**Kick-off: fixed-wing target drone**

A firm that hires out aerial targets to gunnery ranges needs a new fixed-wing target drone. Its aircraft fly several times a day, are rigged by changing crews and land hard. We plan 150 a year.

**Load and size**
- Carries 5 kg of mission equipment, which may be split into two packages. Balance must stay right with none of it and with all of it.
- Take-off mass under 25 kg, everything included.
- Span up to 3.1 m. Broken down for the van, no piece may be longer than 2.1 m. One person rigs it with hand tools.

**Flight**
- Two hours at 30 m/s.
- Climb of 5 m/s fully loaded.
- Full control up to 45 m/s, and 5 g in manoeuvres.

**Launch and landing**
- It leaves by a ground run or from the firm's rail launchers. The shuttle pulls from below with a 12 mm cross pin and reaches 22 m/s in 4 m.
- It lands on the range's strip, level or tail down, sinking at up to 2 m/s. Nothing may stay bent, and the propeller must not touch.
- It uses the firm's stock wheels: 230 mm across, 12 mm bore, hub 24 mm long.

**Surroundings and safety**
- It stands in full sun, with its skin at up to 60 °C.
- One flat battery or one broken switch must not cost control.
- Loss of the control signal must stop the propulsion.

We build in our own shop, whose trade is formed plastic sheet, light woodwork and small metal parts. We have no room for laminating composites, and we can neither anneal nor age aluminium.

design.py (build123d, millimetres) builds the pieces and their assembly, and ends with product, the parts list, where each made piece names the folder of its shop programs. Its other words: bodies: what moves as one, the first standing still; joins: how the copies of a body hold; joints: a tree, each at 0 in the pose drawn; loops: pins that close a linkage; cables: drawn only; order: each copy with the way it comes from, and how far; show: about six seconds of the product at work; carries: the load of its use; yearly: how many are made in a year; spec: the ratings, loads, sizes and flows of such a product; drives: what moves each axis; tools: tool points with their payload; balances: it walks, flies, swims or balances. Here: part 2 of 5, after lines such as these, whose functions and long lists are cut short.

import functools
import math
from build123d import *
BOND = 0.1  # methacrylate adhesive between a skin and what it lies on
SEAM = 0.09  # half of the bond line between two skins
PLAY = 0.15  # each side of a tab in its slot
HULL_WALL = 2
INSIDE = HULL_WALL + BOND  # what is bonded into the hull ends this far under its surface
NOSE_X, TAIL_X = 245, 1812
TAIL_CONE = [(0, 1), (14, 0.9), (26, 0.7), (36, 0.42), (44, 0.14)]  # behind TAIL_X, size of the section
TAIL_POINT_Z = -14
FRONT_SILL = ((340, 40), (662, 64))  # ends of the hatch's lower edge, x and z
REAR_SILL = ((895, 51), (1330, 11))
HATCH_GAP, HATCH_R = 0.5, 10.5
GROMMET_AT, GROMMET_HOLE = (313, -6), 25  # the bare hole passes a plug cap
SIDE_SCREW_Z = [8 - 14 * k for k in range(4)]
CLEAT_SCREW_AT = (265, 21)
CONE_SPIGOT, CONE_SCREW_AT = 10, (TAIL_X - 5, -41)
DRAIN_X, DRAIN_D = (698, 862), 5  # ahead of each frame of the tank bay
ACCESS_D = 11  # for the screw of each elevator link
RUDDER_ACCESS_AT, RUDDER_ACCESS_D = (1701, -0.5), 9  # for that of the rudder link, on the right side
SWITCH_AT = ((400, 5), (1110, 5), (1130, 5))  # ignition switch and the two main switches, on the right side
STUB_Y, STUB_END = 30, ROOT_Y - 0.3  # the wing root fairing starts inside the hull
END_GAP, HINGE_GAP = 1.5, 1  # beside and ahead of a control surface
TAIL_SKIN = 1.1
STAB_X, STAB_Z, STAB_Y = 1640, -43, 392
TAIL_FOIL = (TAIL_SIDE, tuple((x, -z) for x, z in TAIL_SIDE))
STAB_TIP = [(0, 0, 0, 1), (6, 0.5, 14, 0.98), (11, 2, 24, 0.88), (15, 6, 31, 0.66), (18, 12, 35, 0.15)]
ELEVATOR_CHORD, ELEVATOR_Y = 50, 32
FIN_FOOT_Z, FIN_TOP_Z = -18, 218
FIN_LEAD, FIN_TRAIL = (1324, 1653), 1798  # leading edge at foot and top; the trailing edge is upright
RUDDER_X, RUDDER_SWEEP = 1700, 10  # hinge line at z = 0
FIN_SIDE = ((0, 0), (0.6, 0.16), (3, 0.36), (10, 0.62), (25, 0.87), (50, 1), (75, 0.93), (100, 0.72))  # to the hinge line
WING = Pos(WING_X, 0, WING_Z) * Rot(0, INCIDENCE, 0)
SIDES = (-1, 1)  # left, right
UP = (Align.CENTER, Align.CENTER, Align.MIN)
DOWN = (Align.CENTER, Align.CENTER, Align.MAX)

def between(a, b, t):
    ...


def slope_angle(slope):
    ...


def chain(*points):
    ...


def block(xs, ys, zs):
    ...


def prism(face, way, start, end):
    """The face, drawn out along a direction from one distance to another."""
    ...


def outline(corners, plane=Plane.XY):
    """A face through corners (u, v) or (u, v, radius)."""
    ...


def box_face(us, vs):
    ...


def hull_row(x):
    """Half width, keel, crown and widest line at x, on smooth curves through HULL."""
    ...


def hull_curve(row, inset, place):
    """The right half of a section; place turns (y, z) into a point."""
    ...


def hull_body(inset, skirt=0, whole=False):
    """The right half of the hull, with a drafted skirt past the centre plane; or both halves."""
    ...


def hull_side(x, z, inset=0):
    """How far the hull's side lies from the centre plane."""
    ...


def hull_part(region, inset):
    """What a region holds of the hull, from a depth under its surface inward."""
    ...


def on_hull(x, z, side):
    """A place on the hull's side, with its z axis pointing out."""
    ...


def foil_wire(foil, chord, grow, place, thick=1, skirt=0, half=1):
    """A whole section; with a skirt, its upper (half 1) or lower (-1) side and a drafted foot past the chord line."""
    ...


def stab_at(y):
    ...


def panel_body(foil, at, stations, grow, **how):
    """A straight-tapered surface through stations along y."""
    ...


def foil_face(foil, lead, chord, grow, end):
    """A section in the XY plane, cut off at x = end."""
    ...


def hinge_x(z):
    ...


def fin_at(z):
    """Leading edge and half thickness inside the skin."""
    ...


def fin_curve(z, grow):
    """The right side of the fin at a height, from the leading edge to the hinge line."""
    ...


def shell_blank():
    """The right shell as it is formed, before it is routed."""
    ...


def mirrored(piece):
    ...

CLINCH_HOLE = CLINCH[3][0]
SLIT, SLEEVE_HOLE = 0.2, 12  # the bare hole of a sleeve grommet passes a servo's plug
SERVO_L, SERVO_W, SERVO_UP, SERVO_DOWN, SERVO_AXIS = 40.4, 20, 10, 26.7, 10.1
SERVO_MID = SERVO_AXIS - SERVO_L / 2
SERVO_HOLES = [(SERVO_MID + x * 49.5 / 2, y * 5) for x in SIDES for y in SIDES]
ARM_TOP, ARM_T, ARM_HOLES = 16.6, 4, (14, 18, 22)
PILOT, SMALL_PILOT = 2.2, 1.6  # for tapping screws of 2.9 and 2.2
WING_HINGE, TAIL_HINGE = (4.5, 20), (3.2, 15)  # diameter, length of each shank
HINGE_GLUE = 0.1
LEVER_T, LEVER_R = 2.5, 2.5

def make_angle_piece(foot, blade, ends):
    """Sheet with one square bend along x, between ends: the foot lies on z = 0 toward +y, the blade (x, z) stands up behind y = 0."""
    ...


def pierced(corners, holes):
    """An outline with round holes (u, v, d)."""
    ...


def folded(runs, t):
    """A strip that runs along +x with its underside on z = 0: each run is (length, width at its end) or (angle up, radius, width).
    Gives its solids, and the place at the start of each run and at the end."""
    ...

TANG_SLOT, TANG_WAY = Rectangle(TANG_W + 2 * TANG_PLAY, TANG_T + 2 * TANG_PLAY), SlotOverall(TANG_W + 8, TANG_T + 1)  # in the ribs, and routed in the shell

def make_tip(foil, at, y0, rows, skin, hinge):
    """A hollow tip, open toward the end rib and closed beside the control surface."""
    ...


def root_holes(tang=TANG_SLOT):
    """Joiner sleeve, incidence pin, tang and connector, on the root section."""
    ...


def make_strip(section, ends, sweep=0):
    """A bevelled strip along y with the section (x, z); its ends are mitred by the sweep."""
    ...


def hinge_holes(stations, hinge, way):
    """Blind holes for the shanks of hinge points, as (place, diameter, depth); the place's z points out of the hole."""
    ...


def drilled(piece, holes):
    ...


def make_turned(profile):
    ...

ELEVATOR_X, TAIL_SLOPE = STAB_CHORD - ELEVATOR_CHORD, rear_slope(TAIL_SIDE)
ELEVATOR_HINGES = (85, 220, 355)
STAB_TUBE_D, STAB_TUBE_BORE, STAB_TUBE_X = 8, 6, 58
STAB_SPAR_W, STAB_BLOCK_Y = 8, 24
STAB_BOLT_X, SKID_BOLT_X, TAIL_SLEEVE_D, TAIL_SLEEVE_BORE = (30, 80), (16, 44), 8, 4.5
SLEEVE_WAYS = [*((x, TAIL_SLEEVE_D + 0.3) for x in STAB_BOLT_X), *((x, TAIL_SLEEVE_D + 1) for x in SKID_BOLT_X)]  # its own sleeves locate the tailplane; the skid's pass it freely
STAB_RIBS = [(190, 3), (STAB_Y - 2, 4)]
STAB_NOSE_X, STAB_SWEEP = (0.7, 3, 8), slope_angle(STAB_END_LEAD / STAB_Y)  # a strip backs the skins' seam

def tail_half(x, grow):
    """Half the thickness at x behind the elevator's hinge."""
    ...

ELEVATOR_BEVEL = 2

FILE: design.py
ELEVATOR_SECTION = [(0, -1), *((x, half * tail_half(x, TAIL_SKIN)) for x, half in ((ELEVATOR_BEVEL, -1), (ELEVATOR_CHORD + 1, -1), (ELEVATOR_CHORD + 1, 1), (ELEVATOR_BEVEL, 1))), (0, 1)]
ELEVATOR_ENDS = (ELEVATOR_Y, STAB_Y - END_GAP)
LEVER_Y, LEVER_ENDS, LEVER_BALL, LEVER_SCREWS = 8, (4, 20), (2, 26.5), [(9.5, 32), (9.5, 52)]
LEVER = Pos(0, LEVER_Y + LEVER_R, -tail_half(0, TAIL_SKIN)) * Rot(0, -slope_angle(TAIL_SLOPE), 0) * Pos(0, 0, -LEVER_T)
ELEVATOR_HOLES = hinge_holes(ELEVATOR_HINGES, TAIL_HINGE, 1) + [(LEVER * Pos(*at, LEVER_T) * Rot(180, 0, 0), SMALL_PILOT, 7.5) for at in LEVER_SCREWS]
STAB_SPAR_SECTION = [(x, half * tail_half(x, -BOND)) for x, half in ((-HINGE_GAP - STAB_SPAR_W, -1), (-HINGE_GAP, -1), (-HINGE_GAP, 1), (-HINGE_GAP - STAB_SPAR_W, 1))]
STAB_SPAR_ENDS = (PLAY - STAB_RIBS[-1][0], STAB_RIBS[-1][0] - PLAY)
STAB_SPAR_HOLES = hinge_holes([side * y for side in SIDES for y in ELEVATOR_HINGES], TAIL_HINGE, -1)
STAB_SPAR_X = ELEVATOR_X - HINGE_GAP - STAB_SPAR_W - PLAY
STAB_SKIN_HOLES = [(Pos(x, 0, 8), d, 10) for x, d in SLEEVE_WAYS]


def make_stab_skin():
    with BuildPart() as skin:
        add(panel_body(TAIL_FOIL, stab_at, (-STAB_Y, 0, STAB_Y), TAIL_SKIN, skirt=2))
        add(block((-9, ELEVATOR_X - HINGE_GAP), (-500, 500), (SEAM, 50)), mode=Mode.INTERSECT)
        add(panel_body(TAIL_FOIL, stab_at, (-STAB_Y - 5, 0, STAB_Y + 5), 0, skirt=4), mode=Mode.SUBTRACT)
    return drilled(skin.part, STAB_SKIN_HOLES)


def make_stab_tip():
    return make_tip(TAIL_FOIL, stab_at, STAB_Y, STAB_TIP, TAIL_SKIN, ELEVATOR_X)


def make_stab_rib(k):
    y, t = STAB_RIBS[k]
    with BuildPart() as rib:
        with BuildSketch():
            add(foil_face(TAIL_FOIL, *stab_at(y + t), -BOND, ELEVATOR_X - 5 if k else STAB_SPAR_X))
            with Locations((STAB_TUBE_X, 0)):
                Circle(STAB_TUBE_D / 2 + 0.1, mode=Mode.SUBTRACT)
            if k == 0:
                with Locations((stab_at(y + t)[0] + STAB_NOSE_X[-1] + PLAY, 0)):
                    Rectangle(30, 30, align=(Align.MAX, Align.CENTER), mode=Mode.SUBTRACT)
        extrude(amount=t)
    return rib.part


def make_stab_block():
    """Fills the tailplane where its bolts pass."""
    with BuildPart() as centre:
        extrude(Plane.XZ * foil_face(TAIL_FOIL, *stab_at(STAB_BLOCK_Y), -0.15, STAB_SPAR_X), STAB_BLOCK_Y, both=True)
        with Locations(Pos(STAB_TUBE_X, 0, 0) * Rot(90, 0, 0)):
            Hole(STAB_TUBE_D / 2 + 0.15)
        for x, d in SLEEVE_WAYS:
            with Locations((x, 0, 0)):
                Hole(d / 2)
        for x, long in ((17, 24), (42, 18), (80, 24)):
            with Locations(*[(x, side * (STAB_BLOCK_Y - 9), 0) for side in SIDES]):
                Box(long, 12, 30, mode=Mode.SUBTRACT)
    return centre.part


def make_stab_spar():
    return drilled(make_strip(STAB_SPAR_SECTION, STAB_SPAR_ENDS), STAB_SPAR_HOLES)


def make_elevator():
    return drilled(make_strip(ELEVATOR_SECTION, ELEVATOR_ENDS), ELEVATOR_HOLES)


def elevator_lever_shape():
    (x0, x1), (x, z), root = LEVER_ENDS, LEVER_BALL, LEVER_R + LEVER_T
    blade = pierced([(x0, root), (x1, root), (x1, root + 4, 3), (x + 6, z + 6, 4), (x - 6, z + 6, 4), (x - 6, z - 5, 4), (x0, z - 13, 3)], [(x, z, CLINCH_HOLE)])
    return pierced([(x0, 0), (x1, 0), (x1, 59, 4), (x0, 59, 4)], [(*at, 2.4) for at in LEVER_SCREWS]), blade, LEVER_ENDS


def make_elevator_lever():
    return make_angle_piece(*elevator_lever_shape())


# ================================================================ fin and rudder
RUDDER = Pos(RUDDER_X, 0, 0) * Rot(0, RUDDER_SWEEP, 0)  # z runs up the hinge line
RUDDER_HINGES, RUDDER_WALL, RUDDER_BEVEL = (52, 120, 190), 1, 4
FIN_POST_T, FIN_POST_FOOT, FIN_RIB_T, FIN_RIB_Z = 6, -4, 3, (95, FIN_TOP_Z - 3)
TILLER = Pos(0, LEVER_R + LEVER_T / 2, -16)  # swings clear between the right elevator's rod and the shell, with a low head on its ball's screw
TILLER_ENDS, TILLER_BALL, TILLER_TOP = (3, 17), (1, 13), 53.5
FIN_SWEEP = slope_angle((FIN_LEAD[1] - FIN_LEAD[0]) / (FIN_TOP_Z - FIN_FOOT_Z))
# A strip backs the shells' seam up the fin's leading edge: x across it, z to the side
FIN_NOSE_SIDE, FIN_NOSE_ENDS = [(0.7, 1), (4, 2.7), (12, 4.2)], (85, 394)
FIN_NOSE_SECTION = FIN_NOSE_SIDE + [(x, -z) for x, z in FIN_NOSE_SIDE[::-1]]
FIN_NOSE = Pos(fin_curve(FIN_FOOT_Z, 0) @ 0) * Rot(0, FIN_SWEEP, 0) * Rot(90, 0, 0)


def fin_rear_half(z):
    return fin_at(z)[1] * FIN_SIDE[-1][1]


def make_fin_post():
    """Closes the fin ahead of the rudder; its y runs up the hinge line."""
    lean = math.cos(math.radians(RUDDER_SWEEP))
    top = FIN_TOP_Z / lean - 1.5
    with BuildPart() as post:
        with BuildSketch():
            Polygon(*[(side * (fin_rear_half(h * lean) - 0.15), h) for side, h in ((-1, FIN_POST_FOOT), (1, FIN_POST_FOOT), (1, top), (-1, top))], align=None)
            with Locations(*[(0, h) for h in RUDDER_HINGES]):
                Circle((TAIL_HINGE[0] + HINGE_GLUE) / 2, mode=Mode.SUBTRACT)
        extrude(amount=FIN_POST_T)
    return post.part


def make_fin_rib(k):
    z = FIN_RIB_Z[k]
    curve = Pos(0, -BOND, -z - FIN_RIB_T) * fin_curve(z + FIN_RIB_T, 0)
    nose = 1 if k else (FIN_NOSE_SIDE[-1][0] + PLAY) / math.cos(math.radians(FIN_SWEEP))
    front, end = (curve @ 0).X + nose, hinge_x(z) - HINGE_GAP - FIN_POST_T - 0.3
    with BuildPart() as half:
        extrude(Face(Wire([curve, *chain(curve @ 1, ((curve @ 1).X, -BOND), curve @ 0)])), FIN_RIB_T, dir=(0, 0, 1))
        add(block((front, end), (0, 20), (0, FIN_RIB_T)), mode=Mode.INTERSECT)
    with BuildPart() as rib:
        add([half.part, mirrored(half.part)])
    return rib.part


def make_rudder():
    """Hollow, with solid blocks for its hinges and its tiller, and open at its foot."""
    def wedge(heights, wall):
        wires = []
        for z in heights:
            x, half = hinge_x(z), fin_rear_half(z) + HULL_WALL - 0.2 - wall
            side = [(x + 2.5 * wall, 1), (x + RUDDER_BEVEL + wall, half), (FIN_TRAIL - 8 * wall, 0.9 - 0.5 * wall)]
            wires.append(Wire.make_polygon([(x - RUDDER_X, y, z) for x, y in side + [(x, -y) for x, y in side[::-1]]]))
        return Solid.make_loft(wires, ruled=True)

    hinge = Rot(0, RUDDER_SWEEP, 0)
    foot = [(x - RUDDER_X, hull_row(x)[2] + 2.5) for x in (RUDDER_X - 10, FIN_TRAIL + 10)]
    with BuildPart() as room:
        add(wedge((-20, FIN_TOP_Z - 1.5), RUDDER_WALL))
        with Locations(*[hinge * Pos(0, 0, h) for h in RUDDER_HINGES]):
            Box(2 * TAIL_HINGE[1] + 8, 30, 10, mode=Mode.SUBTRACT)
            Box(110, 30, 1.2, mode=Mode.SUBTRACT)
        add(hinge * block((0, TILLER_ENDS[1] + 3), (-15, 15), (-30, RUDDER_HINGES[0])), mode=Mode.SUBTRACT)
        with Locations(*[hinge * Pos(25, 0, h) for h in RUDDER_HINGES]):
            Box(9, 4.6, 4)  # ways out for the powder
    with BuildPart() as rudder:
        add(wedge((-15, FIN_TOP_Z), 0))
        extrude(outline([*foot, (foot[1][0], -40), (foot[0][0], -40)], Plane.XZ), 30, both=True, mode=Mode.SUBTRACT)
        add(room.part, mode=Mode.SUBTRACT)
        add(hinge * TILLER * block((TILLER_ENDS[0] - PLAY, TILLER_ENDS[1] + PLAY), (-LEVER_R - LEVER_T - PLAY, PLAY - LEVER_R), (0, TILLER_TOP + PLAY)), mode=Mode.SUBTRACT)
        with Locations(*[hinge * Pos(-1, 0, h) * Rot(0, -90, 0) for h in RUDDER_HINGES]):
            Hole((TAIL_HINGE[0] + 2 * HINGE_GLUE) / 2, TAIL_HINGE[1] + 2)
    return rudder.part


def tiller_shape():
    (x0, x1), (x, y), root = TILLER_ENDS, TILLER_BALL, LEVER_R + LEVER_T
    foot = pierced([(x0, 0), (x1, 0), (x1, 4, 3), (x + 5, y + 6, 4), (x - 6, y + 6, 4), (x - 6, y - 5, 4), (x0, 4, 2)], [(x, y, CLINCH_HOLE)])
    return foot, pierced([(x0, root), (x1, root), (x1, TILLER_TOP, 3), (x0, TILLER_TOP, 3)], []), TILLER_ENDS


def make_tiller():
    return make_angle_piece(*tiller_shape())


# ================================================================ engine, propeller and mount
ENGINE_X, STAGGER = 152, 2  # middle of the crank; the left cylinder stands behind it, the right one ahead
BORE, STROKE, CONROD_L, CRANKPIN_D, CONROD_W, CRANK_WEB = 36, 34, 62, 10, 5.6, 4  # 69 cc
CYLINDER_Y, FIN_PACK, FIN_PITCH, FIN_COUNT, HEAD_Y, CAP_Y = 36, (84, 60), 7.5, 9, 131, 146
HEAD_SLOTS, HEAD_SLOT_PITCH, HEAD_SLOT = 4, 11.5, (74, 6)
HUB_X, HUB_D, PILOT_D, PILOT_X = (19, 50), 32, 10, -32
BEARINGS = [(53, 12, 28, 8), (125, 15, 32, 9), (170, 15, 32, 9)]  # x, bore, outside, width: 6001 and two 6002
BACK_PLATE_X, BACK_PLATE = (194, 206), (94, 76)
MUFFLER_Y, MUFFLER_Z, MUFFLER_D, MUFFLER_X, STACK_X, STACK_D, STACK_TOP = 67, 53, 42, (-80, 50), 14, 30, 152
MUFFLER_CAP_R, MUFFLER_SEAM, STACK_BLEND = (9, 4), (11, -6), 3  # front and rear cap: its corner, and its seam from the can's end
GASKET_FREE, GASKET_T, FLANGE_T, FLANGE_HOLES = 0.6, 0.5, 4, 26  # the gasket as bought and as squeezed
CARB_X, CARB_Z, INLET_Z, THROTTLE_Z, THROTTLE_ARM, THROTTLE_Y = 139, (44, 80), 54, 62, 16, -23
NEEDLE_X, NEEDLE_Z, NEEDLE_HEAD = (0, 9), 73, (5, 5)
PROP_D, PROP_HUB, PROP_X, PROP_WASHER_T, PROP_PCD, PROP_PITCH, PROP_ANGLE = 560, 40, -4, 3, 22, 300, -27
BLADE = [(12, 27, 15), (45, 39, 13), (80, 47, 10), (125, 50, 7), (175, 44, 4.6), (225, 34, 3), (260, 23, 1.8), (PROP_D / 2, 10, 0.8)]  # radius, chord, thickness
ENGINE_BOLTS = [(y * 39, z * 21) for y in SIDES for z in SIDES]
# Engine, posts and mount plate are bolted together on the bench; four screws from the front, past the back plate, then hold them on the firewall
MOUNT_BOLTS = [(y * 32, z * 34) for y in SIDES for z in SIDES]
MOUNT_PLATE_T, POST_D, POST_HOLE, POST_SPIGOT, HEAD_HOLE, DRIVER_WAY = 4, 16, 9, (8.8, 3), 13, 12
DOUBLER_T, DOUBLER_QUARTER = 8, [(28, 9, 3), (40, 9, 3), (40, 40, 8), (22, 40, 3), (22, 25, 3)]
FIREWALL_X = NOSE_X - 0.2  # proud of the skin, so that the mount bears on the plywood alone
MOUNT_X = FIREWALL_X - MOUNT_PLATE_T
POST_L = MOUNT_X - BACK_PLATE_X[1]
FUEL_HOLE, LEAD_HOLES = (12, 33.5), [(-35, 0), (35, 0)]
BRACKET_Z, BRACKET_REACH, BRACKET_SCREWS = 26.5, 16.5, [(-12, 15), (12, 15)]
BRACKET = Plane((MOUNT_X - LEVER_R - LEVER_T, 0, BRACKET_Z), (0, -1, 0), (0, 0, -1)).location
THROTTLE_SERVO = BRACKET * Pos(-SERVO_MID, BRACKET_REACH, 0) * Rot(180, 0, 0)
CRANK = Rot(PROP_ANGLE, 0, 0)
ALONG_X = Rot(0, 90, 0)
FORWARD = Rot(0, -90, 0)
PROP_SCREWS = [Rot(45 + 90 * k, 0, 0) * Pos(PROP_X - PROP_WASHER_T, PROP_PCD / 2, 0) * FORWARD for k in range(4)]


def cylinder_x(side):
    return ENGINE_X - side * STAGGER


def cylinder_place(side):
    return Pos(cylinder_x(side), 0, 0) * Rot(0, 0, 90 - 90 * side)


def crankpin(side):
    return (CRANK * Pos(ENGINE_X - side * (CRANK_WEB + CONROD_W + 0.4) / 2, side * STROKE / 2, 0)).position


def gudgeon(side):
    pin = crankpin(side)
    return Vector(pin.X, pin.Y + side * math.sqrt(CONROD_L ** 2 - pin.Z ** 2), 0)


def make_crankcase():
    with BuildPart() as case:
        with BuildSketch():
            Polygon((HUB_X[1] + 1, 0), (HUB_X[1] + 1, 17), (66, 17), (110, 24), (122, 32), (186, 32), (BACK_PLATE_X[0], 28), (BACK_PLATE_X[0], 0), align=None)
        revolve(axis=Axis.X)
        with BuildSketch(Plane.XZ):
            with Locations((ENGINE_X, 0)):
                RectangleRounded(58, 52, 6)
        extrude(amount=CYLINDER_Y, both=True)
        with BuildSketch():
            with Locations((CARB_X, 0)):
                RectangleRounded(42, 36, 4)  # reed valve housing
        extrude(amount=CARB_Z[0])
        with Locations((58, 0, -16)):
            Box(12, 10, 6, align=DOWN)  # Hall sensor
        with Locations(Pos(HUB_X[1], 0, 0) * ALONG_X):
            Cylinder(10.5, 135, align=UP, mode=Mode.SUBTRACT)
        for x, _, outside, width in BEARINGS:
            with Locations(Pos(x, 0, 0) * ALONG_X):
                Cylinder(outside / 2, width, align=UP, mode=Mode.SUBTRACT)
        with Locations(Pos(ENGINE_X, 0, 0) * ALONG_X):
            Cylinder(27, 32, mode=Mode.SUBTRACT)
        for side in SIDES:
            with Locations(Pos(cylinder_x(side), 0, 0) * Rot(-90 * side, 0, 0)):
                Cylinder(BORE / 2 + 0.5, CYLINDER_Y, align=UP, mode=Mode.SUBTRACT)
        with Locations((CARB_X, 0, CARB_Z[0])):
            Hole(8, 30)
    return case.part


def make_back_plate():
    with BuildPart() as plate:
        with BuildSketch(Plane.YZ.offset(BACK_PLATE_X[0])):
            RectangleRounded(*BACK_PLATE, 12)
            with Locations(*ENGINE_BOLTS):
                Circle(3, mode=Mode.SUBTRACT)
            with Locations(*MOUNT_BOLTS):
                Circle(DRIVER_WAY / 2, mode=Mode.SUBTRACT)
        extrude(amount=BACK_PLATE_X[1] - BACK_PLATE_X[0])
    return plate.part


def make_cylinder():
    """The right cylinder, along +y; the left one is the same, turned about z."""
    long, high = FIN_PACK
    head = CYLINDER_Y + 12 + (FIN_COUNT - 1) * FIN_PITCH + 2
    with BuildPart() as crown:  # the envelope of the head's fins
        with BuildSketch(Plane.XZ.offset(-head)):
            RectangleRounded(long, high, 14)
        with BuildSketch(Plane.XZ.offset(-HEAD_Y)):
            RectangleRounded(long - 14, high - 10, 12)
        loft()
        with BuildSketch(Plane.XZ.offset(-HEAD_Y)):
            with GridLocations(0, HEAD_SLOT_PITCH, 1, HEAD_SLOTS):
                SlotOverall(*HEAD_SLOT)
        extrude(amount=HEAD_Y - head - 3, mode=Mode.SUBTRACT)
    with BuildPart() as cylinder:
        with BuildSketch(Plane.XZ.offset(-CYLINDER_Y)):
            RectangleRounded(54, 52, 6)
        extrude(amount=-5)
        with Locations(Pos(0, CYLINDER_Y, 0) * Rot(-90, 0, 0)):
            Cylinder(22, head - CYLINDER_Y, align=UP)
        for k in range(FIN_COUNT):
            with BuildSketch(Plane.XZ.offset(k * FIN_PITCH - head)):
                RectangleRounded(long - 3 * max(0, k - 4), high, 14)
            extrude(amount=2)
        add(crown.part)
        with BuildSketch(Plane.XY.offset(high / 2)):
            with Locations((0, MUFFLER_Y)):
                RectangleRounded(30, 2 * (MUFFLER_Y - CYLINDER_Y), 3)  # exhaust face
        extrude(amount=-12)
        with Locations(Pos(0, CYLINDER_Y, 0) * Rot(-90, 0, 0)):
            Cylinder(BORE / 2, CONROD_L + STROKE / 2 + 18 - CYLINDER_Y, align=UP, mode=Mode.SUBTRACT)
        with Locations(Pos(0, HEAD_Y, 0) * Rot(-90, 0, 0)):
            Hole(12, HEAD_Y - head - 3)
            Hole(5, 40)  # spark plug, M10 x 1
        with Locations((0, MUFFLER_Y, high / 2)):
            Box(20, 12, 16, align=DOWN, mode=Mode.SUBTRACT)
            with Locations((0, -FLANGE_HOLES), (0, FLANGE_HOLES)):
                Hole(2.5, 10)
    return cylinder.part


def make_plug_cap():
    """Spark plug and screened cap, along +y from the crank's axis; the lead leaves toward +x."""
    with BuildPart() as cap:
        with Locations(Pos(0, CAP_Y + 9, 0) * Rot(-90, 0, 0)):
            Cylinder(9, CAP_Y + 9 - (HEAD_Y - 18), align=DOWN)
        fillet(cap.edges().sort_by(Axis.Y)[-1], 5)
        with Locations(Pos(0, HEAD_Y - 18, 0) * Rot(-90, 0, 0)):
            Cylinder(5, 15, align=DOWN)
        with Locations(Pos(0, CAP_Y - 2, 0) * ALONG_X):
            Cone(6.5, 5, 34, align=UP)
    return cap.part


def make_crankshaft():
    step = CONROD_W + 0.4
    with BuildPart() as shaft:
        with BuildSketch():
            Polygon((PILOT_X, 0), (PILOT_X, 2), (PILOT_X + 10, 2.5), (PROP_X - 8, PILOT_D / 2 - 0.02), (HUB_X[0], PILOT_D / 2 - 0.02), (HUB_X[0], HUB_D / 2), (HUB_X[1] - 7, HUB_D / 2),
                    (HUB_X[1] - 6.5, HUB_D / 2 - 1), (HUB_X[1] - 6, HUB_D / 2), (HUB_X[1], HUB_D / 2), (HUB_X[1], 8), (BEARINGS[0][0], 8), (BEARINGS[0][0], 6), (110, 6), (113, 7.5), (140, 7.5), (140, 0), align=None)
        revolve(axis=Axis.X)
        with Locations(Pos(164, 0, 0) * ALONG_X):
            Cylinder(7.5, 17, align=UP)
        with BuildSketch(Plane.YZ.offset(ENGINE_X)):
            SlotCenterToCenter(STROKE, 15)
        extrude(amount=CRANK_WEB / 2, both=True)
        for side in SIDES:
            with Locations(Pos(ENGINE_X - side * (CRANK_WEB / 2 + step + 3), 0, 0) * ALONG_X):
                Cylinder(23, 6)
            with Locations(Pos(ENGINE_X - side * (CRANK_WEB + step) / 2, side * STROKE / 2, 0) * ALONG_X):
                Cylinder(CRANKPIN_D / 2, step)
        with Locations(*[place * Pos(0, 0, PROP_X - PROP_WASHER_T - HUB_X[0]) for place in PROP_SCREWS]):
            Hole(2.5, 14)
    return shaft.part


def make_conrod():
    """From the big end at the origin to the small end on +y."""
    with BuildPart() as rod:
        with BuildSketch(Plane.YZ):
            Polygon((0, -4.5), (CONROD_L, -3.5), (CONROD_L, 3.5), (0, 4.5), align=None)
            for y, d in ((0, CRANKPIN_D), (CONROD_L, 8)):
                with Locations((y, 0)):
                    Circle(d / 2 + 3)
                    Circle(d / 2 + 0.03, mode=Mode.SUBTRACT)
        extrude(amount=CONROD_W / 2, both=True)
    return rod.part


def make_piston():
    """With its pin on the x axis and its crown toward +y."""
    with BuildPart() as piston:
        Cylinder(BORE / 2 - 0.04, 32, rotation=(90, 0, 0))
        with Locations(Pos(0, 11, 0) * Rot(90, 0, 0)):
            Cylinder(BORE / 2 - 2.5, 30, align=UP, mode=Mode.SUBTRACT)
        Cylinder(4, BORE - 4, rotation=(0, 90, 0))
        for x in (-6, 0):
            with Locations(Pos(x, 0, 0) * (FORWARD if x else ALONG_X)):
                Cylinder(6, 10 if x else 15.5, align=UP)
    return piston.part


def make_carburettor():
    with BuildPart() as carb:
        with BuildSketch(Plane.XY.offset(CARB_Z[0])):
            RectangleRounded(42, 34, 6)
        extrude(amount=4)
        with Locations((0, 0, CARB_Z[0])):
            Box(32, 30, CARB_Z[1] - CARB_Z[0] - 3, align=UP)
            Cylinder(13, CARB_Z[1] - CARB_Z[0], align=UP)
        with Locations(Pos(0, 0, THROTTLE_Z + 2) * ALONG_X):
            Cylinder(12, 42)  # covers of the pump and the metering diaphragm
        with Locations(*[Pos(x, -15 - NEEDLE_HEAD[1], NEEDLE_Z) * Rot(90, 0, 0) for x in NEEDLE_X]):
            Cylinder(NEEDLE_HEAD[0] / 2, NEEDLE_HEAD[1], align=DOWN)  # slotted heads of the idle and the main needle
            Box(NEEDLE_HEAD[0] + 1, 0.8, 1.2, align=DOWN, mode=Mode.SUBTRACT)
        with Locations(Pos(14, FUEL_HOLE[0], INLET_Z) * ALONG_X):
            Cylinder(2, 16, align=UP)  # fuel inlet, for 3 mm hose
        with Locations(Pos(30, FUEL_HOLE[0], INLET_Z) * ALONG_X):
            Hole(1.2, 31)
        with Locations(Pos(0, 0, INLET_Z) * Rot(90, 0, 0)):
            Hole(1.1, FUEL_HOLE[0] + 0.5)  # on to the throat
        with Locations((0, 0, CARB_Z[1])):
            Hole(8)
        with Locations(Pos(0, 0, THROTTLE_Z) * Rot(90, 0, 0)):
            Hole(2.03)
    return carb.part


def make_choke():
    """The choke's brass lever on top of the carburettor."""
    with BuildPart() as choke:
        with BuildSketch(Plane.XZ.offset(15)):
            Polygon((-26, 66), (-20, 66), (-19, 79), (-11, 82), (-11, 72), (-7, 72), (-7, 82), (12, 82), (12, 86), (-12, 89), (-26, 82), align=None)
        extrude(amount=2)
    return choke.part


def make_throttle():
    """Shaft, butterfly and lever, half open; the shaft is the y axis."""
    with BuildPart() as throttle:
        with Locations(Pos(0, THROTTLE_Y, 0) * Rot(-90, 0, 0)):
            Cylinder(2, 17 - THROTTLE_Y, align=UP)
            Cylinder(4, -15.1 - THROTTLE_Y, align=UP)
        Cylinder(7.6, 0.8, rotation=(0, 45, 0))
        with BuildSketch(Plane.XZ.offset(-THROTTLE_Y)):
            with Locations((0, -THROTTLE_ARM / 2)):
                SlotCenterToCenter(THROTTLE_ARM, 9, rotation=90)
            with Locations((0, -THROTTLE_ARM)):
                Circle(1.5, mode=Mode.SUBTRACT)
        extrude(amount=-ARM_T)
    return throttle.part

def muffler_flange():
    with BuildSketch() as flange:
        RectangleRounded(30, 2 * FLANGE_HOLES + 10, 4)
        Rectangle(20, 12, mode=Mode.SUBTRACT)
        with Locations((0, -FLANGE_HOLES), (0, FLANGE_HOLES)):
            Circle(2.75, mode=Mode.SUBTRACT)
    return flange.sketch


def make_gasket():
    with BuildPart() as gasket:
        extrude(muffler_flange(), GASKET_FREE)
    return gasket.part


def make_muffler():
    """A can with welded end caps and an upright stack; its flange lies on z = 0."""
    base = FIN_PACK[1] / 2 + GASKET_T

    def can(wall):
        with BuildPart() as body:
            with Locations(Pos(MUFFLER_X[0] + wall, 0, MUFFLER_Z - base) * ALONG_X):
                Cylinder(MUFFLER_D / 2 - wall, MUFFLER_X[1] - MUFFLER_X[0] - 2 * wall, rotation=(0, 0, 40), align=UP)
            for end, radius in zip((0, -1), MUFFLER_CAP_R):
                fillet(body.edges().sort_by(Axis.X)[end], radius - wall)
            with Locations((STACK_X, 0, MUFFLER_Z - base)):
                Cylinder(STACK_D / 2 - wall, STACK_TOP - MUFFLER_Z + wall, align=UP)
            if not wall:
                fillet(body.edges(Select.NEW), STACK_BLEND)
            Box(24 - 4 * bool(wall), 16 - 4 * bool(wall), 10, align=UP)
        return body.part

    with BuildPart() as muffler:
        extrude(muffler_flange(), FLANGE_T)
        add(can(0))
        with Locations(*[Pos(x + seam, 0, MUFFLER_Z - base) * ALONG_X for x, seam in zip(MUFFLER_X, MUFFLER_SEAM)]):
            Torus(MUFFLER_D / 2 - 0.4, 0.8)  # weld beads
        add(can(1.2), mode=Mode.SUBTRACT)
    return muffler.part


def prop_holes():
    with BuildSketch() as holes:
        Circle(PILOT_D / 2)
        with PolarLocations(PROP_PCD / 2, 4, 45):
            Circle(2.6)
    return holes.sketch


def make_propeller():
    """Two blades along y, 22 x 12 inches, turning anticlockwise as seen from ahead."""
    middle = (PROP_X + HUB_X[0]) / 2
    sections = []
    for r, chord, thick in BLADE:
        angle = min(slope_angle(PROP_PITCH / (2 * math.pi * r)), 5 + 0.35 * r)
        way = Vector(math.sin(math.radians(angle)), 0, math.cos(math.radians(angle)))
        plane = Plane((middle, r, 0), way, (0, -1, 0))
        sections.append(foil_wire(TAIL_FOIL, chord, 0.3, lambda x, z: plane.from_local_coords((x - 0.45 * chord, z, 0)), thick / chord / 0.094))
    blade = Solid.make_loft(sections)
    with BuildPart() as prop:
        with BuildSketch(Plane.YZ.offset(PROP_X)):
            Circle(PROP_HUB / 2)
            add(prop_holes(), mode=Mode.SUBTRACT)
        extrude(amount=HUB_X[0] - PROP_X)
        add([blade, Rot(180, 0, 0) * blade])
    return prop.part


def make_prop_washer():
    with BuildPart() as washer:
        with BuildSketch():
            Circle(HUB_D / 2 + 1)
            add(prop_holes(), mode=Mode.SUBTRACT)
            Circle(PILOT_D / 2 + 0.1, mode=Mode.SUBTRACT)
        extrude(amount=PROP_WASHER_T)
    return washer.part


def post_profile():
    """Its spigot sits in the mount plate."""
    r, bore, spigot, top = POST_D / 2, 3.3, POST_SPIGOT[0] / 2, POST_L + POST_SPIGOT[1]
    return [(bore, 0), (r - 0.5, 0), (r, 0.5), (r, POST_L - 0.5), (r - 0.5, POST_L), (spigot, POST_L), (spigot, top - 0.4), (spigot - 0.4, top), (bore, top)]


def make_engine_post():
    return make_turned(post_profile())


def hull_face(xs, inset):
    """The smallest section of the hull between the stations xs, in the XY plane."""
    half, keel, crown, mid = zip(*(hull_row(x) for x in xs))
    row = (min(half), max(keel), min(crown), sum(mid) / len(mid))
    face = Face(Wire([hull_curve(row, inset, lambda y, z: (side * y, z, 0)) for side in SIDES]))
    return face if face.normal_at().Z > 0 else -face


def firewall_holes(engine, way, bracket):
    """The diameters at the engine's bolts, for hose and leads, and at the bracket's screws."""
    with BuildSketch() as holes:
        for d, places in ((5.5, MOUNT_BOLTS), (engine, ENGINE_BOLTS), (way, [FUEL_HOLE, *LEAD_HOLES]), (bracket, BRACKET_HOLES)):
            with Locations(*places):
                Circle(d / 2)
    return holes.sketch


BRACKET_HOLES = [(-x, BRACKET_Z - z) for x, z in BRACKET_SCREWS]


def make_mount_plate():
    with BuildPart() as plate:
        with BuildSketch():
            add(hull_face([MOUNT_X], 0))
            add(firewall_holes(POST_HOLE, SLEEVE_HOLE, 4), mode=Mode.SUBTRACT)  # the bracket's are tapped M4
        extrude(amount=MOUNT_PLATE_T)
    return plate.part


def make_doubler():
    """Takes the mount's screws in M5 threads and spreads their squeeze over the plywood; of steel, which also keeps the centre of gravity forward."""
    half = [(x, -y, r) for x, y, r in DOUBLER_QUARTER[::-1]] + DOUBLER_QUARTER
    with BuildPart() as doubler:
        extrude(pierced(half + [(-x, y, r) for x, y, r in half[::-1]], [(*at, 5) for at in MOUNT_BOLTS]), DOUBLER_T, dir=(0, 0, 1))
    return doubler.part


BRACKET_SERVO_HOLES = [(x - SERVO_MID, BRACKET_REACH - y) for x, y in SERVO_HOLES]


def bracket_shape():
    half, inner, front, back, root = 30, SERVO_L / 2 + 0.25, BRACKET_REACH + SERVO_W / 2, BRACKET_REACH - SERVO_W / 2 - 0.25, LEVER_R + LEVER_T
    foot = pierced([(-half, 0), (half, 0), (half, front, 2), (inner, front), (inner, back), (-inner, back), (-inner, front), (-half, front, 2)], [(*at, 3.2) for at in BRACKET_SERVO_HOLES])
    blade = pierced([(-half, root), (half, root), (half, root + 4, 2), (18, 22, 4), (-18, 22, 4), (-half, root + 4, 2)], [(*at, 4.5) for at in BRACKET_SCREWS])
    return foot, blade, (-half, half)


def make_throttle_bracket():
    return make_angle_piece(*bracket_shape())


# ================================================================ fuselage structure
FIREWALL, NOSE_FRAME, GEAR_FRAME, SPAR_FRAME, PIN_FRAME = (FIREWALL_X, 12), (432, 6), (556, 9), (704.2, 4), (868, 4)  # front face, thickness
BAY_FRAME, SERVO_FRAME, GUIDE_FRAME, TAIL_FRAME = (1050, 4), (1322, 4), (1460, 4), (1600, 4)
FRAME_RIM, STUB_RIB_T = 14, 6
STUB_RIB_Y = STUB_END - HULL_WALL - BOND - STUB_RIB_T
GEAR_Z = -69
# Decks: the frames ahead and behind, underside, thickness, half width at each end, half width of the tabs
NOSE_TRAY = (FIREWALL, NOSE_FRAME, -38, 4, (30, 56), 20)
GEAR_PLATE = (NOSE_FRAME, GEAR_FRAME, GEAR_Z, 9, (22, 56), 16)
FRONT_FLOOR = (NOSE_FRAME, GEAR_FRAME, -29, 4, (66, 76), 40)
TANK_FLOOR = (GEAR_FRAME, PIN_FRAME, GEAR_Z - 4, 4, (40, 40), 16)
TANK_FLOOR_SHOULDER = 46  # its half width ahead of the spar frame, whose ring stops there
REAR_FLOOR = (PIN_FRAME, BAY_FRAME, GEAR_Z, 4, (69, 63), 30)
SERVO_TRAY = (BAY_FRAME, SERVO_FRAME, -52, 6, (71, 50), 24)
DECKS = [NOSE_TRAY, GEAR_PLATE, FRONT_FLOOR, TANK_FLOOR, REAR_FLOOR, SERVO_TRAY]
# Each payload is lowered straight through its hatch and strapped against a pad on the frame behind it, which takes the launch's 6 g.
# 3 kg in front (106 x 104 x 82) and 2 kg behind (115 x 104 x 108) leave the balance as it is; a lighter load is shared in the same proportion
PAYLOAD_HALF, PAYLOAD_PAD = 52, (88, 36, 8)
PAYLOAD_L, PAYLOAD_STRAPS = {FRONT_FLOOR: 106, REAR_FLOOR: 115}, {FRONT_FLOOR: (-2, 38), REAR_FLOOR: (-30, 30)}
PAYLOAD_X = {deck: deck[1][0] - PAYLOAD_PAD[2] - long / 2 for deck, long in PAYLOAD_L.items()}
LONGERON_T, LONGERON_W, LONGERON_Z, BAY_LONGERON_Z = 6, 10, -18, 10
LONGERONS = {"Bay longeron": (PIN_FRAME, BAY_FRAME, BAY_LONGERON_Z), "Longeron": (BAY_FRAME, SERVO_FRAME, LONGERON_Z)}
WING_FRAME_SILL = 37
# Gear frame and pin frame are closed bulkheads that keep the petrol from the ignition and from the packs. A fillet of adhesive seals their rims, also round
# the coamings and the stub ribs, and sealant their grommets; a foam strip on the gear frame's crown meets the hatch
PIN_FRAME_WAYS, CROSS_SEAL_T = [(-58, 36), (58, 36), (-38, 47)], 4
# Ears in the other frames' windows hold the leads and the hose along the walls, clear of the payload
NOSE_EAR, BAY_EAR, BULKHEAD_WAY = (60, 22), (57, 3), (66, 40)
EAR_HOLE, EAR_RIM, EAR_THROAT = 11, 4, 3.5
CLEAT_L, CLEAT_Y, CLEAT_HALF = 16, 42, 28
# Strips under the shells' seam line their edges up and give each a lap of 12: at the crown (1) or keel (-1), from x to x
STRIP_W, STRIP_T = 24, 1
STRIPS = {"Nose keel strip": (-1, 258, 431), "Keel strip": (-1, 566, 1636), "Nose crown strip": (1, 258, 329), "Crown strip": (1, 673, 885)}
# Four carbon strips in the boom hold its growth with heat to 14 parts in a million a kelvin, where bare ABS has 90 and the tail's aluminium rods 24:
# 40 K moves the elevators' neutral by 0.4 degrees and the rudder's by 0.1. Each has its heights at its two ends
BOOM_STRIP_X, BOOM_STRIP_W, BOOM_STRIP_T = (1270, 1630), 10, 1.5
BOOM_STRIPS = {"upper boom strip": (-4, -9), "lower boom strip": (-60, -45)}
COAMING_T, COAMING_LAP, COAMING_LEDGE, COAMING_LIP, SEAL_W, SEAL_T, SEAL_SQUEEZED = 2.5, 8, 6, 1, 5, 1.5, 1.1
# Sill, and from x to x: the rear hatch's coaming is in two lengths, which meet at the bay frame
COAMINGS = {"front coaming": (FRONT_SILL, NOSE_X, SPAR_FRAME[0]), "bay coaming": (REAR_SILL, PIN_FRAME[0], BAY_FRAME[0] + 2 - BOND), "rear coaming": (REAR_SILL, BAY_FRAME[0] + 2, TAIL_X)}


def deck_top(deck):
    return deck[2] + deck[3]


# It is drawn without wheels. For every flight it takes two of 230 mm, on which the propeller clears the ground by 64 with the hull level
# At 22 kg and 2 m/s of sink a wheel takes 1,000 N, and the propeller dips by 31. A leg yields at 1,200 N.
# With the leg's splay and a drift of 0.25 the spindle's root bears 56 N m: 370 MPa, 600 in its fillet, against a yield of 750; the leg's root 420, against 500
GEAR_X, GEAR_T, GEAR_FOOT_R = 536, 10, 5
GEAR_BEND_R, GEAR_LEG_SLOPE = 95, 30
GEAR_RUNS = [(59, 39), (-GEAR_LEG_SLOPE, GEAR_BEND_R, 39), (93, 26), (GEAR_LEG_SLOPE - 90, GEAR_BEND_R, 26), (19, 26)]  # from the centre line out
GEAR = Pos(GEAR_X, 0, GEAR_Z - GEAR_T) * Rot(0, 0, 90)
GEAR_BOLTS = [(x, side * y) for x, y in ((-10, 20), (10, 42)) for side in SIDES]  # staggered, so that no section has two holes
GEAR_PLACES = folded(GEAR_RUNS, GEAR_T)[1]
AXLE = GEAR_PLACES[-1] * Pos(-10, 0, GEAR_T)
WHEEL_HUB_L = 24
AXLE_D, AXLE_PITCH, AXLE_COLLAR, AXLE_THREAD, AXLE_RUN_OUT = 8, 1.25, (19, 4), 22, 5
SPINDLE_D, SPINDLE_PLAY, SPINDLE_FILLET, AXLE_L = 12, 0.04, 1.2, AXLE_COLLAR[1] + WHEEL_HUB_L + 8
SPINDLE_RELIEF = (0.2, 0.7)  # how deep the fillet is sunk into spindle and collar, to clear the edge of the hub's bore
AXLE_HOLES = [(Pos(SPINDLE_D / 2, 0, 4 - AXLE_L) * Rot(0, 90, 0), 2.5, SPINDLE_D + 1)]  # for a split pin, behind the wheel's washer
GEAR_HOLES = [*((Pos(y, -x, GEAR_T), 6.6, GEAR_T + 1) for x, y in GEAR_BOLTS), *((Rot(0, 0, turn) * AXLE, AXLE_D + 0.2, GEAR_T + 1) for turn in (0, 180))]
GEAR_NOTCH, GEAR_NOTCH_R = (443, GEAR_FRAME[0]), 8.5
# The gear plate hangs on the gear frame by an angle that the bow's bolts go into, and on nose frame and front floor by two cheeks.
# The launcher pulls with 1,350 N, for 22 m/s in 4 m: 620 N up and down at the plate's ends. 3 g on one foot puts 1,350 N on an outer frame bolt
# The plate is the belly's outside in the notch: it is sealed with epoxy like all the plywood, and its edges are bonded to the shells
GEAR_PLATE_BEVEL = 8
GEAR_ANGLE, GEAR_ANGLE_HALF, FRAME_BOLT_Y, FRAME_BOLT_UP = (40, 30, 4), 62, (-50, -20, 20, 50), 19
CHEEK_Y, CHEEK_T, CHEEK_END, CHEEK_TAB, CHEEK_TENON = 32, 6, 514, (480, 504), (-55, -38)
HOOK_T, HOOK_TONGUE, HOOK_BOLT_X, ANGLE_BOLT_X = 6, (456, 508), (468, 498), (459, 507)
ANGLE_LEG, ANGLE_T, ANGLE_X, ANGLE_BOLT_Y, HOOK_BOLT_Z = 25, 4, (451, 515), 19, deck_top(GEAR_PLATE) + 15
HOOK_ROOM = 1  # under the bow, whose plate varies in thickness and bends on landing
HOOK = [(HOOK_TONGUE[0], HOOK_BOLT_Z + 10, 2), (HOOK_TONGUE[0], -88, 20), (442, -110, 40), (428, -151, 30), (431, -172, 10), (425, -186, 5), (436, -196, 6), (477, -174, 60), (523, -138, 5), (497, -127, 5),
        (505, -111, 6), (537, -112, 14), (555, -95, 4), (555, GEAR_Z - GEAR_T - HOOK_ROOM), (GEAR_X - 20, GEAR_Z - GEAR_T - HOOK_ROOM), (GEAR_X - 20, GEAR_Z), (HOOK_TONGUE[1], GEAR_Z), (HOOK_TONGUE[1], HOOK_BOLT_Z + 10, 2)]

# Tail saddle and skid. Tailplane and skid have two M4 bolts each, through metal sleeves into a steel bar on top of the saddle.
# 280 N on the skid's heel, at 2 m/s of sink, pulls 1.4 kN on its front bolt, which bears 5, and only presses the tailplane into the saddle, with 3 MPa
SADDLE_X, SADDLE_TOP, LANE_Y, LANE_Z = (1632, 1734), -20, 19, -31
NUT_BAR_X, NUT_BAR_W, NUT_BAR_T, NUT_BAR_RIM = (8, 88), 12, 4, 1.8
TAIL_BOLT_X = sorted(STAB_BOLT_X + SKID_BOLT_X)
NUT_BAR = Pos(STAB_X, 0, LANE_Z)
TAIL_NOTCH = [(1639, -90), (1639, -40, 4.3), (1655, -35.3, 30), (1690, -33.6, 100), (1748, -37, 30), (1776, -37, 4.3), (1776, -90)]
SKID_X, SKID_Z, SKID_T = 1650, -57, 3
STAB_WASHER_Z, STAB_WASHER, SLEEVE_SHORT = -53.5, (4.3, 12, 1), 0.1  # the bolts squeeze the plastics by SLEEVE_SHORT, then bear on the sleeves
STAB_SLEEVE_L, SKID_SLEEVE_L = (LANE_Z - z - SLEEVE_SHORT for z in (STAB_WASHER_Z, SKID_Z))
SKID_RUNS = [(80, 28), (-13, 15, 28), (93, 13), (28, 15, 13), (12, 13)]
SKID_HOLES = [(STAB_X + x - SKID_X, 0, 4.5) for x in SKID_BOLT_X]
SKID = Pos(SKID_X, 0, SKID_Z - SKID_T)

# Tank: a bladder of 3.8 litres, all that fits under the joiner; its middle lies 20 mm behind the centre of gravity. It collapses as it empties, so no air reaches the pickup.
# It lies in a smooth liner between two foam pads. Drained and rolled up, it goes in and comes out through the front hatch, which also bares the frame bolts' heads for a key
TANK_HALF, TANK_HIGH, TANK_R, TANK_END_R, TANK_WALL = 78, 88, 26, 8, 0.5
TANK_END_PAD_T, TANK_PAD_T, BOLT_WELL = 6, 3, 16  # on the gear frame, and on the pin frame
TANK_X = (sum(GEAR_FRAME) + TANK_END_PAD_T, PIN_FRAME[0] - TANK_PAD_T)
LINER_T, LINER_L = 0.8, PIN_FRAME[0] - sum(GEAR_FRAME) - 2 * BOND
LINER_MOUTH, LINER_MOUTH_R, LINER_DRAIN = (96, 96), 10, (46, 12)  # mouth: wide, long; drains: from its middle and its rear end
LINER_RUNS = [(TANK_HALF - TANK_R, LINER_L), (90, TANK_R, LINER_L), (TANK_HIGH - 2 * TANK_R, LINER_L), (90, TANK_R, LINER_L), (TANK_HALF - TANK_R - BOND, LINER_L)]  # from the floor's middle round to the seam
LINER = Pos((sum(GEAR_FRAME) + PIN_FRAME[0]) / 2, 0, deck_top(TANK_FLOOR) + BOND) * Rot(0, 0, 90)
TANK_Z = deck_top(TANK_FLOOR) + BOND + LINER_T + TANK_HIGH / 2
TANK = Pos(sum(TANK_X) / 2, 0, TANK_Z)
NECK_X, NECK_D, NECK_H, NECK_BORE = -82, 38, 6, 25
STOPPER = TANK * Pos(NECK_X, 0, TANK_HIGH / 2 + NECK_H) * Rot(0, 0, 90)
STOPPER_TUBES, STOPPER_TUBE_Z, STOPPER_REACH, STOPPER_SWOLLEN = {"feed": (5, 16), "vent": (-5, 10)}, 8, 22, 28  # each tube's place, and how deep it reaches
FUEL_DOT_AT, FUEL_DOT_D = ((588, 26), (604, 39)), 10  # filler and relief valve, on the right side; a finger reaches both barbs through the front hatch
PICKUP = Pos(TANK_X[1] - 100, 0, TANK_Z - TANK_HIGH / 2 + TANK_WALL + 6.2) * ALONG_X
# Header tank, with its x across the hull. Fuel is pumped in at its floor and leaves by its very top for the bladder, so every filling bleeds it and leaves it full;
# the air goes on through the relief valve. The engine draws from its middle, with 37 ml above that: 40 s at full power
HEADER_D, HEADER_L, HEADER_WALL, HEADER_BARB, CRADLE_W = 38, 84, 1.5, 6, 44
HEADER_PORTS = {"tank": (-1, 16.2), "engine": (1, 0), "filler": (1, -14)}  # at which end, and how high
HEADER = Pos(589, 0, 40.5) * Rot(0, 0, 90)
CRADLE_BACK = HEADER.position.X - sum(GEAR_FRAME)

# Equipment
IGNITION, IGNITION_X = (70, 46, 26), 302
CUT_OFF, CUT_OFF_X = (22, 36, 9), 356
CUT_OFF_SOCKETS = {"ignition": -12, "stop": -4, "voltage": 4, "pack": 12}
THROTTLE_PLUG = Pos(340, -31, deck_top(NOSE_TRAY))
IGNITION_PACK, IGNITION_PACK_X = (76, 44, 23), 397  # two 21700 cells
# Autopilot and radios hang on the back of the pin frame, right at the rear hatch's front edge
PANEL = Plane.YZ.offset(sum(PIN_FRAME)).location
AUTOPILOT, AUTOPILOT_PAD, AUTOPILOT_PLACE = (84, 44, 16), (76, 38, 4), PANEL * Pos(0, -4)
RECEIVER, RECEIVER_PLACE, MODEM, MODEM_PLACE = (48, 27, 14), PANEL * Pos(-30, -43), (53, 28, 11), PANEL * Pos(30, -43) * Rot(0, 0, 180)
SHELF, SHELF_TAB, SHELF_Z = (33, 40, 6), 32, 23
GPS_D, GPS_H, GPS_PLACE = 32, 12, Pos(sum(PIN_FRAME) + 17, 0, SHELF_Z + SHELF[2])
PACK, PACK_AT = (104, 30, 36), (1112, 42)
BOARD_SIZE, BOARD_R, BOARD_X, BOARD_SPACER = (104, 48, 1.6), 3, 1112, 5
BOARD = Pos(BOARD_X, 0, deck_top(SERVO_TRAY) + BOARD_SPACER)
BOARD_HOLES = [(x * 47, y * 19) for x in SIDES for y in SIDES]
CHANNELS = ("left aileron", "left elevator", "throttle", "rudder", "right elevator", "right aileron")
BOARD_SOCKETS = {"left pack": (-36, -17), "right pack": (-36, 17), "switch": (-2, 19), "autopilot": (42, 0), **{name: (29, 7.5 * (k - 2.5)) for k, name in enumerate(CHANNELS)}}
TRAY_HOLE_X = 1178
ELEVATOR_SERVO = Pos(1226, 34, deck_top(SERVO_TRAY))
RISER_T = 15
RUDDER_SERVO = Pos(1286, 0, deck_top(SERVO_TRAY) + RISER_T)
LUGS = [NOSE_FRAME[0] - 8, sum(GEAR_FRAME) + 8, sum(BAY_FRAME) + 8, SERVO_FRAME[0] - 8]
LUG_L, LUG_W, LUG_H = 16, 28, 14
BOSSES, BOSS_W, BOSS_H = {sill: sill[0][0] + 18 for sill in (FRONT_SILL, REAR_SILL)}, 16, 13  # these hold each hatch's front edge down
HATCH_SCREWS = [*LUGS, *BOSSES.values()]


def sill_place(sill):
    """A hatch's axes, x along its lower edge, and its length."""
    (x0, z0), (x1, z1) = sill
    return Pos(x0, 0, z0) * Rot(0, -slope_angle((z1 - z0) / (x1 - x0)), 0), math.dist(*sill)


def hatch_outline(sill, gap):
    long = sill_place(sill)[1]
    return outline([(gap, 50), (gap, gap, HATCH_R - gap), (long - gap, gap, HATCH_R - gap), (long - gap, 50)], Plane.XZ)


def on_crown(x):
    """A place on top of the hull, with its z axis pointing out."""
    return Pos(x, 0, hull_row(x)[2]) * Rot(0, -slope_angle((hull_row(x + 1)[2] - hull_row(x - 1)[2]) / 2), 0)


def hatch_holes(sill):
    place = sill_place(sill)[0].inverse()
    return [(place * on_crown(x), 4.5, 4) for x in HATCH_SCREWS if sill[0][0] < x < sill[1][0]]


def through_hull(sill, face):
    return sill_place(sill)[0] * prism(face, (0, 1, 0), -120, 120)


def make_hatch(sill):
    with BuildPart() as hatch:
        add(sill_place(sill)[0].inverse() * hull_part(through_hull(sill, hatch_outline(sill, HATCH_GAP)), 0).cut(hull_body(HULL_WALL, whole=True)).solids()[0])
    return drilled(hatch.part, hatch_holes(sill))


def hatch_band(sill, outer, inner):
    """All that lies between two lines along the opening's edge."""
    return through_hull(sill, (hatch_outline(sill, outer) - hatch_outline(sill, inner)).face())


@functools.cache
def whole_coaming(sill):
    """A ledge round the opening, bonded under the skin, with a step for the seal and a boss for the hatch's front screw."""
    x = BOSSES[sill]
    boss = block((sill[0][0], x + BOSS_W / 2), (-BOSS_W / 2, BOSS_W / 2), (hull_row(x)[2] - BOSS_H, 99))
    edge = [sill_place(sill)[0] * Pos(between(HATCH_R + 4, sill_place(sill)[1] - HATCH_R - 4, k / 12), 0, COAMING_LEDGE - COAMING_LIP) for k in range(13)]
    edge = [(at.position.X, hull_side(at.position.X, at.position.Z, INSIDE + COAMING_T)) for at in edge]
    window = prism(outline(edge + [(x, -y) for x, y in edge[::-1]]), (0, 0, 1), 0, 99)
    with BuildPart() as coaming:
        add(hull_part(hatch_band(sill, -COAMING_LAP, COAMING_LEDGE).fuse(boss), INSIDE))
        add([room.cut(boss) for room in (hull_body(INSIDE + COAMING_T, whole=True), window)], mode=Mode.SUBTRACT)
        add(hatch_band(sill, HATCH_GAP, COAMING_LEDGE + HATCH_GAP).cut(hull_body(HULL_WALL + SEAL_SQUEEZED, whole=True)), mode=Mode.SUBTRACT)
        with Locations(on_crown(x)):
            Hole(2.5, 11)
    return coaming.part


def make_coaming(name, side):
    """One shell's share of it; the left one reaches past the seam."""
    sill, *xs = COAMINGS[name]
    with BuildPart() as coaming:
        add(whole_coaming(sill))
        add(block(xs, (STRIP_W / 2 + side * PLAY, side * 120), (-99, 99)), mode=Mode.INTERSECT)
    return coaming.part


def make_cross_seal():
    """Foam tape on the gear frame's crown, from coaming to coaming, as thick as it is bought."""
    xs, floor = [GEAR_FRAME[0], sum(GEAR_FRAME)], INSIDE + COAMING_T + BOND
    with BuildPart() as seal:
        extrude(Plane.YZ.offset(xs[0]) * (hull_face(xs, floor - CROSS_SEAL_T) - hull_face(xs, floor)).face(), GEAR_FRAME[1], dir=(1, 0, 0))
        add(through_hull(FRONT_SILL, hatch_outline(FRONT_SILL, COAMING_LEDGE)), mode=Mode.INTERSECT)
    return seal.part


def make_hatch_seal(sill):
    """Foam tape, as thick as it is bought."""
    floor, edge = HULL_WALL + SEAL_SQUEEZED, COAMING_LEDGE - 0.2
    with BuildPart() as seal:
        add(hull_part(hatch_band(sill, edge - SEAL_W, edge), floor - SEAL_T))
        add(hull_body(floor, whole=True), mode=Mode.SUBTRACT)
    return seal.part


def make_joining_strip(half, x0, x1):
    """As it lies under the seam."""
    with BuildPart() as strip:
        add(hull_part(block((x0, x1), (-STRIP_W / 2, STRIP_W / 2), (30 * half, 120 * half)), INSIDE))
        add(hull_body(INSIDE + STRIP_T, whole=True), mode=Mode.SUBTRACT)
    return strip.part


@functools.cache
def make_boom_strip(name):
    """As it lies on the right shell."""
    a, b = (Plane(on_hull(x, z, 1)) for x, z in zip(BOOM_STRIP_X, BOOM_STRIPS[name]))
    along = (b.origin - a.origin).normalized()
    place = Plane(a.origin, along, along.cross((a.z_dir + b.z_dir).cross(along))).location
    with BuildPart() as strip:
        add(hull_part(place * block((0, (b.origin - a.origin).length), (-BOOM_STRIP_W / 2, BOOM_STRIP_W / 2), (-10, 5)), INSIDE))
        add(hull_body(INSIDE + BOOM_STRIP_T, whole=True), mode=Mode.SUBTRACT)
    return strip.part


def make_cleat():
    """Ties the firewall's back to the skin."""
    with BuildPart() as cleat:
        add(hull_part(block((sum(FIREWALL), sum(FIREWALL) + CLEAT_L), (CLEAT_Y, 99), (-CLEAT_HALF, CLEAT_HALF)), INSIDE))
        with Locations(on_hull(*CLEAT_SCREW_AT, 1)):
            Hole(PILOT / 2, 11)
    return cleat.part


def make_hatch_lug(k):
    x = LUGS[k]
    crown = hull_row(x)[2]
    with BuildPart() as lug:
        add(Pos(-x, 0, -crown) * hull_part(block((x - LUG_L / 2, x + LUG_L / 2), (-LUG_W / 2, LUG_W / 2), (crown - LUG_H, 99)), INSIDE))
        with Locations(Pos(-x, 0, -crown) * on_crown(x)):
            Hole(2.5, 11)
    return lug.part


def shell_trims():
    """What the router takes out of a shell, seen from the side: hatch openings and gear notch, tailplane notch, rudder gap, wing root holes."""
    top = FIN_TOP_Z + 20
    gap = HINGE_GAP / math.cos(math.radians(RUDDER_SWEEP))
    sill = hull_row(RUDDER_X)[2] - 3
    behind_fin = [(hinge_x(top) - gap, top), (hinge_x(sill) - gap, sill, 3.2), (RUDDER_X + 21, sill - 1.5, 3.2), (hinge_x(top) + 21, top)]
    gear = [(GEAR_NOTCH[0], -110), (GEAR_NOTCH[0], GEAR_Z + 0.3, GEAR_NOTCH_R), (GEAR_NOTCH[1] + 6, GEAR_Z + 0.3, GEAR_NOTCH_R), (GEAR_NOTCH[1] + 6, -110)]
    large = [*(sill_place(sill)[0] * hatch_outline(sill, 0) for sill in (FRONT_SILL, REAR_SILL)), outline(gear, Plane.XZ)]
    return large, [outline(TAIL_NOTCH, Plane.XZ)], [outline(behind_fin, Plane.XZ)], list((WING * (Plane.XZ * root_holes(TANG_WAY))).faces())


def shell_holes(side):
    """Holes that are drilled square to the skin."""
    holes = [(on_hull(*GROMMET_AT, side), GROMMET_HOLE, 3), (on_hull(STAB_X + ELEVATOR_X, ELEVATOR_BALL_Z, side), ACCESS_D, 3)]
    holes += [(place, 3.2, 3) for place in (*side_screws(side), on_hull(*CLEAT_SCREW_AT, side))] + [(on_hull(*CONE_SCREW_AT, side), 2.4, 3)]
    holes += [(on_hull(x, hull_row(x)[1] + 1.6, side), DRAIN_D, 3) for x in DRAIN_X]
    if side > 0:
        holes += [(on_hull(*at, side), 6.2, 3) for at in SWITCH_AT] + [(on_hull(*at, side), FUEL_DOT_D + 0.1, 3) for at in FUEL_DOT_AT]
        holes += [(on_hull(*RUDDER_ACCESS_AT, side), RUDDER_ACCESS_D, 3.5)]
    return holes


def side_screws(side):
    return [on_hull(GEAR_FRAME[0] + GEAR_FRAME[1] / 2, z, side) for z in SIDE_SCREW_Z]


@functools.cache
def routed_shell():
    with BuildPart() as shell:
        add(shell_blank())
        add([prism(trim, (0, 1, 0), -5, 120) for trims in shell_trims() for trim in trims], mode=Mode.SUBTRACT)
    return shell.part


def make_shell(side):
    return drilled(routed_shell() if side > 0 else mirrored(routed_shell()), shell_holes(side))


def make_tail_cone():
    """Closes the hull, on a spigot with two screws; without it the tail's links can be seen and reached."""
    half, keel, crown, mid = hull_row(TAIL_X)

    def cone(rows, inset):
        wires = []
        for back, size in rows:
            row = (half * size, *(between(TAIL_POINT_Z, z, size) for z in (keel, crown, mid)))
            wires.append(Wire([hull_curve(row, inset, lambda y, z: (back, side * y, z)) for side in SIDES]))
        return Solid.make_loft(wires)

    with BuildPart() as cap:
        add(cone(TAIL_CONE, 0))
        extrude(Plane.YZ * hull_face([TAIL_X], HULL_WALL + 0.15), -CONE_SPIGOT)
        add(cone([(-CONE_SPIGOT - 1, 0.97), *TAIL_CONE[1:3]], 3.2), mode=Mode.SUBTRACT)
        for side in SIDES:
            with Locations(Pos(-TAIL_X - SEAM, 0, 0) * on_hull(*CONE_SCREW_AT, side) * Pos(0, 0, -HULL_WALL - 1.2)):
                Cylinder(3, 4.5, align=DOWN)
                Hole(SMALL_PILOT / 2, 5)
    return cap.part


def deck_slots(frame):
    return [Pos(0, z - PLAY) * box_face((-tab - PLAY, tab + PLAY), (0, max(t + 2 * PLAY, 0.75 * frame[1]))) for *frames, z, t, _, tab in DECKS if frame in frames]


def reliefs(frame):
    """What a frame's rim gives up to the strips and the coamings; the gear frame fits its coaming closely."""
    xs, gap = [frame[0], sum(frame)], 0 if frame == GEAR_FRAME else 1
    strips = [(box_face((-STRIP_W / 2 - 0.5, STRIP_W / 2 + 0.5), (30 * half, 120 * half)), STRIP_T) for half, x0, x1 in STRIPS.values() if x0 < frame[0] < x1]
    along = (frame[0] - BOOM_STRIP_X[0]) / (BOOM_STRIP_X[1] - BOOM_STRIP_X[0])
    strips += [(Pos(0, between(*zs, along)) * box_face((-120, 120), (-BOOM_STRIP_W / 2 - 2, BOOM_STRIP_W / 2 + 2)), BOOM_STRIP_T) for zs in BOOM_STRIPS.values() if 0 < along < 1]
    sills = [between(z0, z1, (frame[0] - x0) / (x1 - x0)) for (x0, z0), (x1, z1) in (FRONT_SILL, REAR_SILL) if x0 < frame[0] < x1]
    coamings = [(box_face((-120, 120), (z - COAMING_LAP - PLAY - 2 * gap, 120)), COAMING_T + gap) for z in sills]
    return [face for region, depth in strips + coamings for face in (region - hull_face(xs, INSIDE + depth + BOND)).faces()]


def frame_blank(frame):
    """A frame's outline (y, z) with the slots of the decks that end in it."""
    with BuildSketch() as blank:
        add(hull_face([frame[0], sum(frame)], INSIDE))
        for cut in deck_slots(frame) + reliefs(frame):
            add(cut, mode=Mode.SUBTRACT)
    return blank.sketch


def frame_window(frame, sill, rim=FRAME_RIM, ear=None):
    """With an ear on each side; the leads are pressed in sideways, so no plug has to pass."""
    with BuildSketch() as window:
        add(hull_face([frame[0]], HULL_WALL + rim))
        with Locations((0, sill)):
            Rectangle(300, 200, align=(Align.CENTER, Align.MIN), mode=Mode.INTERSECT)
        for side in SIDES if ear else ():
            with Locations((side * ear[0], ear[1])):
                Circle(EAR_HOLE / 2 + EAR_RIM, mode=Mode.SUBTRACT)
                Circle(EAR_HOLE / 2)
                Rectangle(2 * EAR_HOLE, EAR_THROAT, align=(Align.MAX if side > 0 else Align.MIN, Align.CENTER))
    return window.sketch


def make_frame(frame, *cuts):
    with BuildPart() as piece:
        with BuildSketch():
            add(frame_blank(frame))
            for cut in cuts:
                add(cut, mode=Mode.SUBTRACT)
        extrude(amount=frame[1])
    return piece.part


def firewall_section(depth):
    return hull_face([FIREWALL_X + depth], INSIDE)


def firewall_cuts():
    """With room for the heads of the engine's bolts and the tips of the bracket's screws."""
    return [firewall_holes(HEAD_HOLE, HEAD_HOLE, 6), *deck_slots(FIREWALL)]


def make_firewall():
    """Its rim is bevelled to the nose, so that the thrust draws it into its seat."""
    cuts = firewall_cuts()
    with BuildPart() as firewall:
        loft([Pos(0, 0, depth) * firewall_section(depth) for depth in (0, FIREWALL[1])])
        for cut in cuts:
            extrude(cut, FIREWALL[1], dir=(0, 0, 1), mode=Mode.SUBTRACT)
    return firewall.part
